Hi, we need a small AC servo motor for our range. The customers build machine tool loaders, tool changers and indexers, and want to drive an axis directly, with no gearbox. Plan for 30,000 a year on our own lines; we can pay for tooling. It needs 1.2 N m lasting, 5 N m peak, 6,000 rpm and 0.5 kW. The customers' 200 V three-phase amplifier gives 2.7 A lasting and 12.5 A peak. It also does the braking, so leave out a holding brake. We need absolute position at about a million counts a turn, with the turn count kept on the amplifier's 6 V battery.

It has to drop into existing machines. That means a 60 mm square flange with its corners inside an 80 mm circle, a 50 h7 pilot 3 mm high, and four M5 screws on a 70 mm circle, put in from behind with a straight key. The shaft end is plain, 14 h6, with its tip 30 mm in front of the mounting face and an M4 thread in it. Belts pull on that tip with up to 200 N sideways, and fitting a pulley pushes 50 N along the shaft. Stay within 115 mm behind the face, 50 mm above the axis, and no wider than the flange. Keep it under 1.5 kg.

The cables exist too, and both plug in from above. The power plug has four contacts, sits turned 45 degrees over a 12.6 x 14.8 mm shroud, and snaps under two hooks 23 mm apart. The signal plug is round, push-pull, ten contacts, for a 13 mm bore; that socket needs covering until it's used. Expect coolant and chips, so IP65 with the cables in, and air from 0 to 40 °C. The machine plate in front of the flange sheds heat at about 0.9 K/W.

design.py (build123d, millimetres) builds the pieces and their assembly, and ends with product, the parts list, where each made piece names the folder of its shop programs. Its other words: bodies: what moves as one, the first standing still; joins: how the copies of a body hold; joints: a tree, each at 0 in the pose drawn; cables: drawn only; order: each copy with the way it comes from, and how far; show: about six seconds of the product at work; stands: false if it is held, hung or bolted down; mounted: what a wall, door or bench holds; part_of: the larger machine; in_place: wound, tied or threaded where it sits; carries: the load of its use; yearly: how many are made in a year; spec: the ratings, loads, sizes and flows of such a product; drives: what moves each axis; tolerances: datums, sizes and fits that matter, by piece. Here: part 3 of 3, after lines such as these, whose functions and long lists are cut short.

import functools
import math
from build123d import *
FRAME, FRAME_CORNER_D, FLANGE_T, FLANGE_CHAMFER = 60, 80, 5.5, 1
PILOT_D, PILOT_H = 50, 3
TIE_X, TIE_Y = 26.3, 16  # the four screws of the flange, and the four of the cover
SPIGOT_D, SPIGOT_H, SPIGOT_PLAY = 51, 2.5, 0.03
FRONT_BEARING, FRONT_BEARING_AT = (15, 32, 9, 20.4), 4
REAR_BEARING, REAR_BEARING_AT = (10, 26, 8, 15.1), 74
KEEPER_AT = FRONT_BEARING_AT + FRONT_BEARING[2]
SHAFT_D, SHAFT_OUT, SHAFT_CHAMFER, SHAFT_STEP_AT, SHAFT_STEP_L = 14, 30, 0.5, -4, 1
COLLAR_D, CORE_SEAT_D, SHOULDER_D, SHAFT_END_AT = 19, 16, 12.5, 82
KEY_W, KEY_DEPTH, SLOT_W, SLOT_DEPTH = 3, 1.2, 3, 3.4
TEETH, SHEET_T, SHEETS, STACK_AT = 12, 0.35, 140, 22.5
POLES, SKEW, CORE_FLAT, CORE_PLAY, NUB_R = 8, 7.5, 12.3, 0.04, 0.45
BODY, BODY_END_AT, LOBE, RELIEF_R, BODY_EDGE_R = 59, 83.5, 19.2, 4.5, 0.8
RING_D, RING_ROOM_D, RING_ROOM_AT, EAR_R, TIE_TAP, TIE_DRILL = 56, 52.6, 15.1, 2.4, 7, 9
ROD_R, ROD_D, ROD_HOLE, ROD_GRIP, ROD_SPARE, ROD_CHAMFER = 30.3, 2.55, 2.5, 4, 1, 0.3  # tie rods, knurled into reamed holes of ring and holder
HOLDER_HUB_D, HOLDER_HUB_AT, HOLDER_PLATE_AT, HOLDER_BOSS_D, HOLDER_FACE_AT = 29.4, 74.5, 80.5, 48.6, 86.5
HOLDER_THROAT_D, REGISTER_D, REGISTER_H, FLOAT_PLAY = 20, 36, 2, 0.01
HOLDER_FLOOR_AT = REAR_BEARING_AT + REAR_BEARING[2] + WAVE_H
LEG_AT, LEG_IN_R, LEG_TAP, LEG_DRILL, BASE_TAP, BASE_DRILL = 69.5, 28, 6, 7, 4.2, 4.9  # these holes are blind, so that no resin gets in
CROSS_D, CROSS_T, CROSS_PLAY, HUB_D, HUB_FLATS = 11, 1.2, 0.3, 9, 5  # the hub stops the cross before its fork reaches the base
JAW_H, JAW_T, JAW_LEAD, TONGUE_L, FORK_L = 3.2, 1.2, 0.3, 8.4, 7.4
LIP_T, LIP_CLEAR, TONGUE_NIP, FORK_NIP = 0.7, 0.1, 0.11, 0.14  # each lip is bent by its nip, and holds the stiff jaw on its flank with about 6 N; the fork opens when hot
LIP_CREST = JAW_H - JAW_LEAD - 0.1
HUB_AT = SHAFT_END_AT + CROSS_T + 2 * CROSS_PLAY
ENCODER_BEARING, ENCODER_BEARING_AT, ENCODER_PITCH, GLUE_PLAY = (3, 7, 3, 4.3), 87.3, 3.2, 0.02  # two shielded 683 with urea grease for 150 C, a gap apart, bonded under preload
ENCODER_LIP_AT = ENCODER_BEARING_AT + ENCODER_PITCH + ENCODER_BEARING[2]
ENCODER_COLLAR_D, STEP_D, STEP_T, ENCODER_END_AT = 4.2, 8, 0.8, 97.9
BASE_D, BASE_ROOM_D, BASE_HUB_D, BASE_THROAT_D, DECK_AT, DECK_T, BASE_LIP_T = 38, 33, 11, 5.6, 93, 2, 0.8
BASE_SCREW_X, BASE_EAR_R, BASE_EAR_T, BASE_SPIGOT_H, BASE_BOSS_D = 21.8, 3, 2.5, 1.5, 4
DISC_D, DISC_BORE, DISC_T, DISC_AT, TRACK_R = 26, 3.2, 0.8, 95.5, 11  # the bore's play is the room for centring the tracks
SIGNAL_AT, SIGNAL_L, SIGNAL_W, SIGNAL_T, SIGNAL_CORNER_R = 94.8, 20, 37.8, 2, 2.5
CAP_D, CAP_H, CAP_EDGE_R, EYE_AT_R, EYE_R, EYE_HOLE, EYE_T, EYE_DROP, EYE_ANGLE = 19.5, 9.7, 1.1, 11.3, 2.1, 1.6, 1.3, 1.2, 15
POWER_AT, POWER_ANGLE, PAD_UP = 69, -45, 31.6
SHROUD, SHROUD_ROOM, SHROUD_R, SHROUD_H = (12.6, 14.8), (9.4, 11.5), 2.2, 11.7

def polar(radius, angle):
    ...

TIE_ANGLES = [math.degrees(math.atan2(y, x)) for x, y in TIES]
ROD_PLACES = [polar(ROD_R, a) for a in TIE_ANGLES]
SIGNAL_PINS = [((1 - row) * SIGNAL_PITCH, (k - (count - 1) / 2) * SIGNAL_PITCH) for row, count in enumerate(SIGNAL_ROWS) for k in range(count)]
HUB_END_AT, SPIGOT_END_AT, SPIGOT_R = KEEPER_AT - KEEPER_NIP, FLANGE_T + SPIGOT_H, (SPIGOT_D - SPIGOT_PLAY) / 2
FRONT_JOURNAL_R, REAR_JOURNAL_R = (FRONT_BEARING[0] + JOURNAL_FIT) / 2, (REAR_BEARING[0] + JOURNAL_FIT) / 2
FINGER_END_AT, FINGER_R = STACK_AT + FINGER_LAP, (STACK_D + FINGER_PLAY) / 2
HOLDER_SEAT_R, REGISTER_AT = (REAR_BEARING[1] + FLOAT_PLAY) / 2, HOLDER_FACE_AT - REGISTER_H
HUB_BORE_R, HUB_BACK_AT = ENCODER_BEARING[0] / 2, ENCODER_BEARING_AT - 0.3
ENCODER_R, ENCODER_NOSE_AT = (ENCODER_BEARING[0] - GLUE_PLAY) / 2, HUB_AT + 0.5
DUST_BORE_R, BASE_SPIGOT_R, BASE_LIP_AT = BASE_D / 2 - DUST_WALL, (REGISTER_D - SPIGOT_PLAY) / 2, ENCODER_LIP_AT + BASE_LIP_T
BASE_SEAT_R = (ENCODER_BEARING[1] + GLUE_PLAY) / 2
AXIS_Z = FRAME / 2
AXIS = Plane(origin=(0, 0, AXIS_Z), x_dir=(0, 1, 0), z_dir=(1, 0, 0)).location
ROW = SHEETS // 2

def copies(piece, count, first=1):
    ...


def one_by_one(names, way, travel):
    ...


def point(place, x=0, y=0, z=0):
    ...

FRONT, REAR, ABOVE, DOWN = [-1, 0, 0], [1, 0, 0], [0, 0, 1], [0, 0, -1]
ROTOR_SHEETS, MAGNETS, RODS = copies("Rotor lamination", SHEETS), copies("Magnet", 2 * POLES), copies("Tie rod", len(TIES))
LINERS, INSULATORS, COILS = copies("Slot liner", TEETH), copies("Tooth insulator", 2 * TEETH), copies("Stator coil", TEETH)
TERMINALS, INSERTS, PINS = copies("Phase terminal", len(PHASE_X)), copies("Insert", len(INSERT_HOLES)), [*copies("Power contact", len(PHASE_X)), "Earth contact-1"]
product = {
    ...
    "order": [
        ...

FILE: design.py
        {"put": LINERS, "from": REAR, "travel": 55},
        {"put": INSULATORS[:TEETH], "from": FRONT, "travel": 10},
        {"put": INSULATORS[TEETH:], "from": REAR, "travel": 10},
        {"put": COILS, "in_place": "wound"},  # a blade then folds the liners' flaps up between them
        {"group": "connection board", "steps": [{"put": ["Connection board-1"]}, {"put": TERMINALS, "from": FRONT, "travel": 5}]},
        {"put": ["@connection board"], "from": REAR, "travel": 10},
        {"put": ["Front ring-1"], "from": FRONT, "travel": 35},
        {"put": RODS, "from": REAR, "travel": 45},
        {"put": ["Rear holder-1"], "from": REAR, "travel": 20},  # pressed home on a gauge like the mould's mandrel, whatever the stack's length
        {"put": ["Stator body-1"], "from": REAR, "travel": 84},  # not slid on, but moulded round all of the above
        {"put": INSERTS, "from": ABOVE, "travel": 10},  # they stand in that mould too
        {"group": "rotor", "steps": [
            {"put": ["Shaft-1"]},
            {"put": ["Balance disc-1"], "from": REAR, "travel": 65},
            *one_by_one(ROTOR_SHEETS[:ROW], REAR, 60),
            {"put": MAGNETS[:POLES], "from": REAR, "travel": 60},
            *one_by_one(ROTOR_SHEETS[ROW:], REAR, 40),
            {"put": MAGNETS[POLES:], "from": REAR, "travel": 40},
            {"put": ["Balance disc-2"], "from": REAR, "travel": 15},
            {"put": ["Magnet band-1"], "in_place": "wound"},
            {"put": ["Rear bearing inner ring-1", "Rear bearing outer ring-1"], "from": REAR, "travel": 15},
            {"put": ["Bearing keeper-1"], "from": FRONT, "travel": 50},
            {"put": ["Front bearing inner ring-1", "Front bearing outer ring-1"], "from": FRONT, "travel": 50},
            {"put": ["Circlip-1"], "from": FRONT, "travel": 40},
            {"put": ["Front flange-1"], "from": FRONT, "travel": 50},
            {"put": copies("Keeper screw, thread lock", 3), "from": REAR, "travel": 70},
        ]},
        {"put": ["Wave washer-1"], "from": FRONT, "travel": 80},
        {"put": ["Flange O-ring-1"], "from": FRONT, "travel": 10},
        {"put": ["@rotor"], "from": FRONT, "travel": 80},
        {"put": copies("Flange screw, thread lock", 4), "from": FRONT, "travel": 20},
        {"put": ["Oil seal-1"], "from": FRONT, "travel": 40},
        {"group": "detector", "steps": [{"put": ["Detector board-1"]}, {"put": ["Pin strip-1"], "from": REAR, "travel": 10}]},  # soldered while the underside is free
        {"group": "encoder", "steps": [
            {"put": ["Encoder base-1"]},
            *[{"put": [f"Encoder bearing inner ring-{k}", f"Encoder bearing outer ring-{k}"], "from": FRONT, "travel": 15} for k in (2, 1)],
            {"put": ["@detector"], "from": REAR, "travel": 10},  # set to the bearings' axis under a microscope, in the pegs' play, before its glue sets
            {"put": ["Encoder shaft-1"], "from": REAR, "travel": 20},
            {"put": ["Encoder hub-1"], "from": FRONT, "travel": 10},
            *one_by_one(["Encoder disc-1", "Disc spacer-1", "Push-on ring-1"], REAR, 12),  # the disc is turned under the microscope and nudged until its tracks run true within 0.003; then the glue is cured
            *one_by_one(["Dust ring-1", "Main board-1"], REAR, 12),
            {"put": ["Light source-1", "Harness plug-1"], "from": REAR, "travel": 10},  # the header comes soldered on the board, and the plug with the cover
            {"put": copies("Board screw", 3), "from": REAR, "travel": 15},
        ]},
        {"put": ["Coupling cross-1"], "from": REAR, "travel": 10},  # its jaws and lips slide at every turn: they are coated with a PFPE grease for 150 C, which doesn't fog the disc
        {"put": ["@encoder"], "from": REAR, "travel": 15},
        {"put": copies("Encoder screw, thread lock", 2), "from": REAR, "travel": 25},  # the magnets' angle is then measured, and stored in the controller
        {"group": "signal socket", "steps": [{"put": ["Signal socket-1"]}, {"put": copies("Signal contact", len(SIGNAL_PINS)), "from": DOWN, "travel": 10}]},  # moulded in
        {"group": "cover", "steps": [
            {"put": ["Encoder cover-1"]},
            *one_by_one(["Signal O-ring-1", "@signal socket"], ABOVE, 10),
            {"put": copies("Signal plate screw", 4), "from": ABOVE, "travel": 20},
        ]},
        *one_by_one(["Cover gasket-1", "@cover"], REAR, 25),  # the harness is plugged in before the cover goes home
        {"put": copies("Cover screw, thread lock", 4), "from": REAR, "travel": 30},
        *one_by_one(["Dust cap-1", "Earth tag-1", "Earth screw-1", "Power gasket-1"], ABOVE, 15),
        {"group": "power socket", "steps": [
            {"put": ["Power shell-1"]},
            {"put": PINS, "from": DOWN, "travel": 12},  # moulded in
            {"put": ["Shroud seal-1"], "from": ABOVE, "travel": 8},
        ]},
        *one_by_one(["@power socket", "Latch plate-1"], ABOVE, 15),  # the leads are soldered first, through the gasket
        {"put": copies("Latch plate screw, thread lock", 4), "from": ABOVE, "travel": 20},
    ],
    "show": [{"move": {"shaft": 90}, "seconds": 0.7}, {"move": {"shaft": 180}, "seconds": 0.7}, {"move": {"shaft": 1260}, "seconds": 2.6, "steady": True}, {"move": {"shaft": 0}, "seconds": 2}],
    "tolerances": {  # the journals are drawn at the middle of k5
        "Front flange": {"general": "ISO 2768-mK", "datums": [[0, FRAME / 2 - 3, 0], [0, PILOT_D / 2, -PILOT_H / 2]], "features": [
            {"at": [0, PILOT_D / 2, -PILOT_H / 2], "size": "h7"}, {"at": [0, FRONT_BEARING[1] / 2, FRONT_BEARING_AT + 4], "size": "H7", "position": 0.03, "ra": 0.8},
            {"at": [0, SPIGOT_R, FLANGE_T + 1], "size": "js7", "position": 0.03}, {"at": [0, FRAME / 2 - 2, FLANGE_T], "place": 0.03}, {"at": [0, FRONT_BEARING[1] / 2 - 1, FRONT_BEARING_AT], "place": 0.03}]},
        "Front ring": {"general": "ISO 2768-mK", "datums": [[0, SPIGOT_D / 2 + 0.6, FLANGE_T], [0, SPIGOT_D / 2, FLANGE_T + 2]], "features": [
            {"at": [0, SPIGOT_D / 2, FLANGE_T + 2], "size": "H7"}, {"at": [*polar(FINGER_R, TIE_ANGLES[0]), STACK_AT + 5], "size": "H8", "position": 0.03},
            *[{"at": [x, y, FINGER_END_AT - ROD_GRIP / 2], "size": "H7"} for x, y in ROD_PLACES]]},
        "Rear holder": {"general": "ISO 2768-mK", "datums": [[0, BASE_SCREW_X, HOLDER_FACE_AT], [0, HOLDER_SEAT_R, REAR_BEARING_AT + 4]], "features": [
            {"at": [0, HOLDER_SEAT_R, REAR_BEARING_AT + 4], "size": "H7", "ra": 0.8}, {"at": [0, REGISTER_D / 2, REGISTER_AT + 1], "size": "H7", "position": 0.04},
            {"at": [0, HOLDER_SEAT_R - 1, HOLDER_FLOOR_AT], "place": 0.03}, {"at": [TIE_X - EAR_R, TIE_Y - 1.5, BODY_END_AT], "place": 0.03},
            *[{"at": [x, y, LEG_AT + ROD_GRIP / 2], "size": "H7"} for x, y in ROD_PLACES]]},

        "Shaft": {"general": "ISO 2768-fH", "datums": [[0, COLLAR_D / 2 - 1, KEEPER_AT], [0, FRONT_JOURNAL_R, FRONT_BEARING_AT + 4]], "features": [
            {"at": [0, SHAFT_D / 2, -SHAFT_OUT / 2], "size": "h6", "position": 0.02, "ra": 0.8}, {"at": [0, FRONT_JOURNAL_R, FRONT_BEARING_AT + 4], "size": "js5", "ra": 0.4},
            {"at": [0, REAR_JOURNAL_R, REAR_BEARING_AT + 2], "size": "js5", "position": 0.01, "ra": 0.4}, {"at": [0, REAR_JOURNAL_R - 1, SHAFT_END_AT], "place": 0.05},
            *[{"at": [REAR_JOURNAL_R - 1.5, side * SLOT_W / 2, SHAFT_END_AT - 2], "place": 0.02, "ra": 0.8} for side in (1, -1)]]},
        "Coupling cross": {"datums": [[CROSS_D / 2 - 0.5, 0, 0], [0, SLOT_W / 2, -JAW_H / 2], [HUB_FLATS / 2, 0, CROSS_T + JAW_H / 2]], "features": [  # each bead, from its jaw's flank
            {"at": [0, -SLOT_W / 2 - TONGUE_NIP, 0.05 - LIP_CREST], "place": 0.045}, {"at": [FORK_NIP - HUB_FLATS / 2, 0, CROSS_T + LIP_CREST - 0.05], "place": 0.045}]},
        "Encoder base": {"general": "ISO 2768-mK", "datums": [[0, BASE_D / 2 - 0.4, HOLDER_FACE_AT], [0, BASE_SPIGOT_R, HOLDER_FACE_AT - 0.5]], "features": [
            {"at": [0, BASE_SPIGOT_R, HOLDER_FACE_AT - 0.5], "size": "h8"}, {"at": [0, BASE_SEAT_R, ENCODER_BEARING_AT + 2], "size": "H7", "position": 0.03},
            {"at": [0, BASE_SEAT_R - 0.3, ENCODER_LIP_AT], "place": 0.04}]},
        "Encoder shaft": {"general": "ISO 2768-fH", "datums": [[0, ENCODER_R + 0.3, ENCODER_LIP_AT], [0, ENCODER_R, ENCODER_BEARING_AT + 2]], "features": [
            {"at": [0, ENCODER_R, ENCODER_BEARING_AT + 2], "size": "js7"}, {"at": [0, STEP_D / 2 - 1, DISC_AT], "place": 0.03}]},
        "Encoder hub": {"general": "ISO 2768-fH", "datums": [[0, HUB_BORE_R + 0.3, ENCODER_BEARING_AT], [0, HUB_BORE_R, HUB_AT + 1]], "features": [
            {"at": [0, HUB_BORE_R, HUB_AT + 1], "size": "H7"}, *[{"at": [side * HUB_FLATS / 2, 0, HUB_AT + 1], "place": 0.02, "ra": 0.8} for side in (1, -1)]]},
    },
    "stands": False,
    "mounted": ["Front flange-1"],
    "part_of": "robot or machine tool axis",
    "carries": [{"on": ["Shaft-1"], "newtons": 200}],  # the side load on the output end
    "spec": {
        "grams": 1300, "size": [SHAFT_OUT + SIGNAL_AT + EYE_AT_R + EYE_R, FRAME, AXIS_Z + PAD_UP + SHROUD_H],
        "volts": 200, "watts": 500, "ip": 65, "rpm": 6000, "celsius": [0, 40], "ambient": 40,
        "mates": [["Front flange-1", "PCD 70"], ["Shaft-1", "M4"]],
        "loads": [{"on": "Shaft-1", "newtons": 50, "way": REAR, "at": point(AXIS, z=-SHAFT_OUT)}, {"joint": "shaft", "newton_metres": 5}],
    },
}
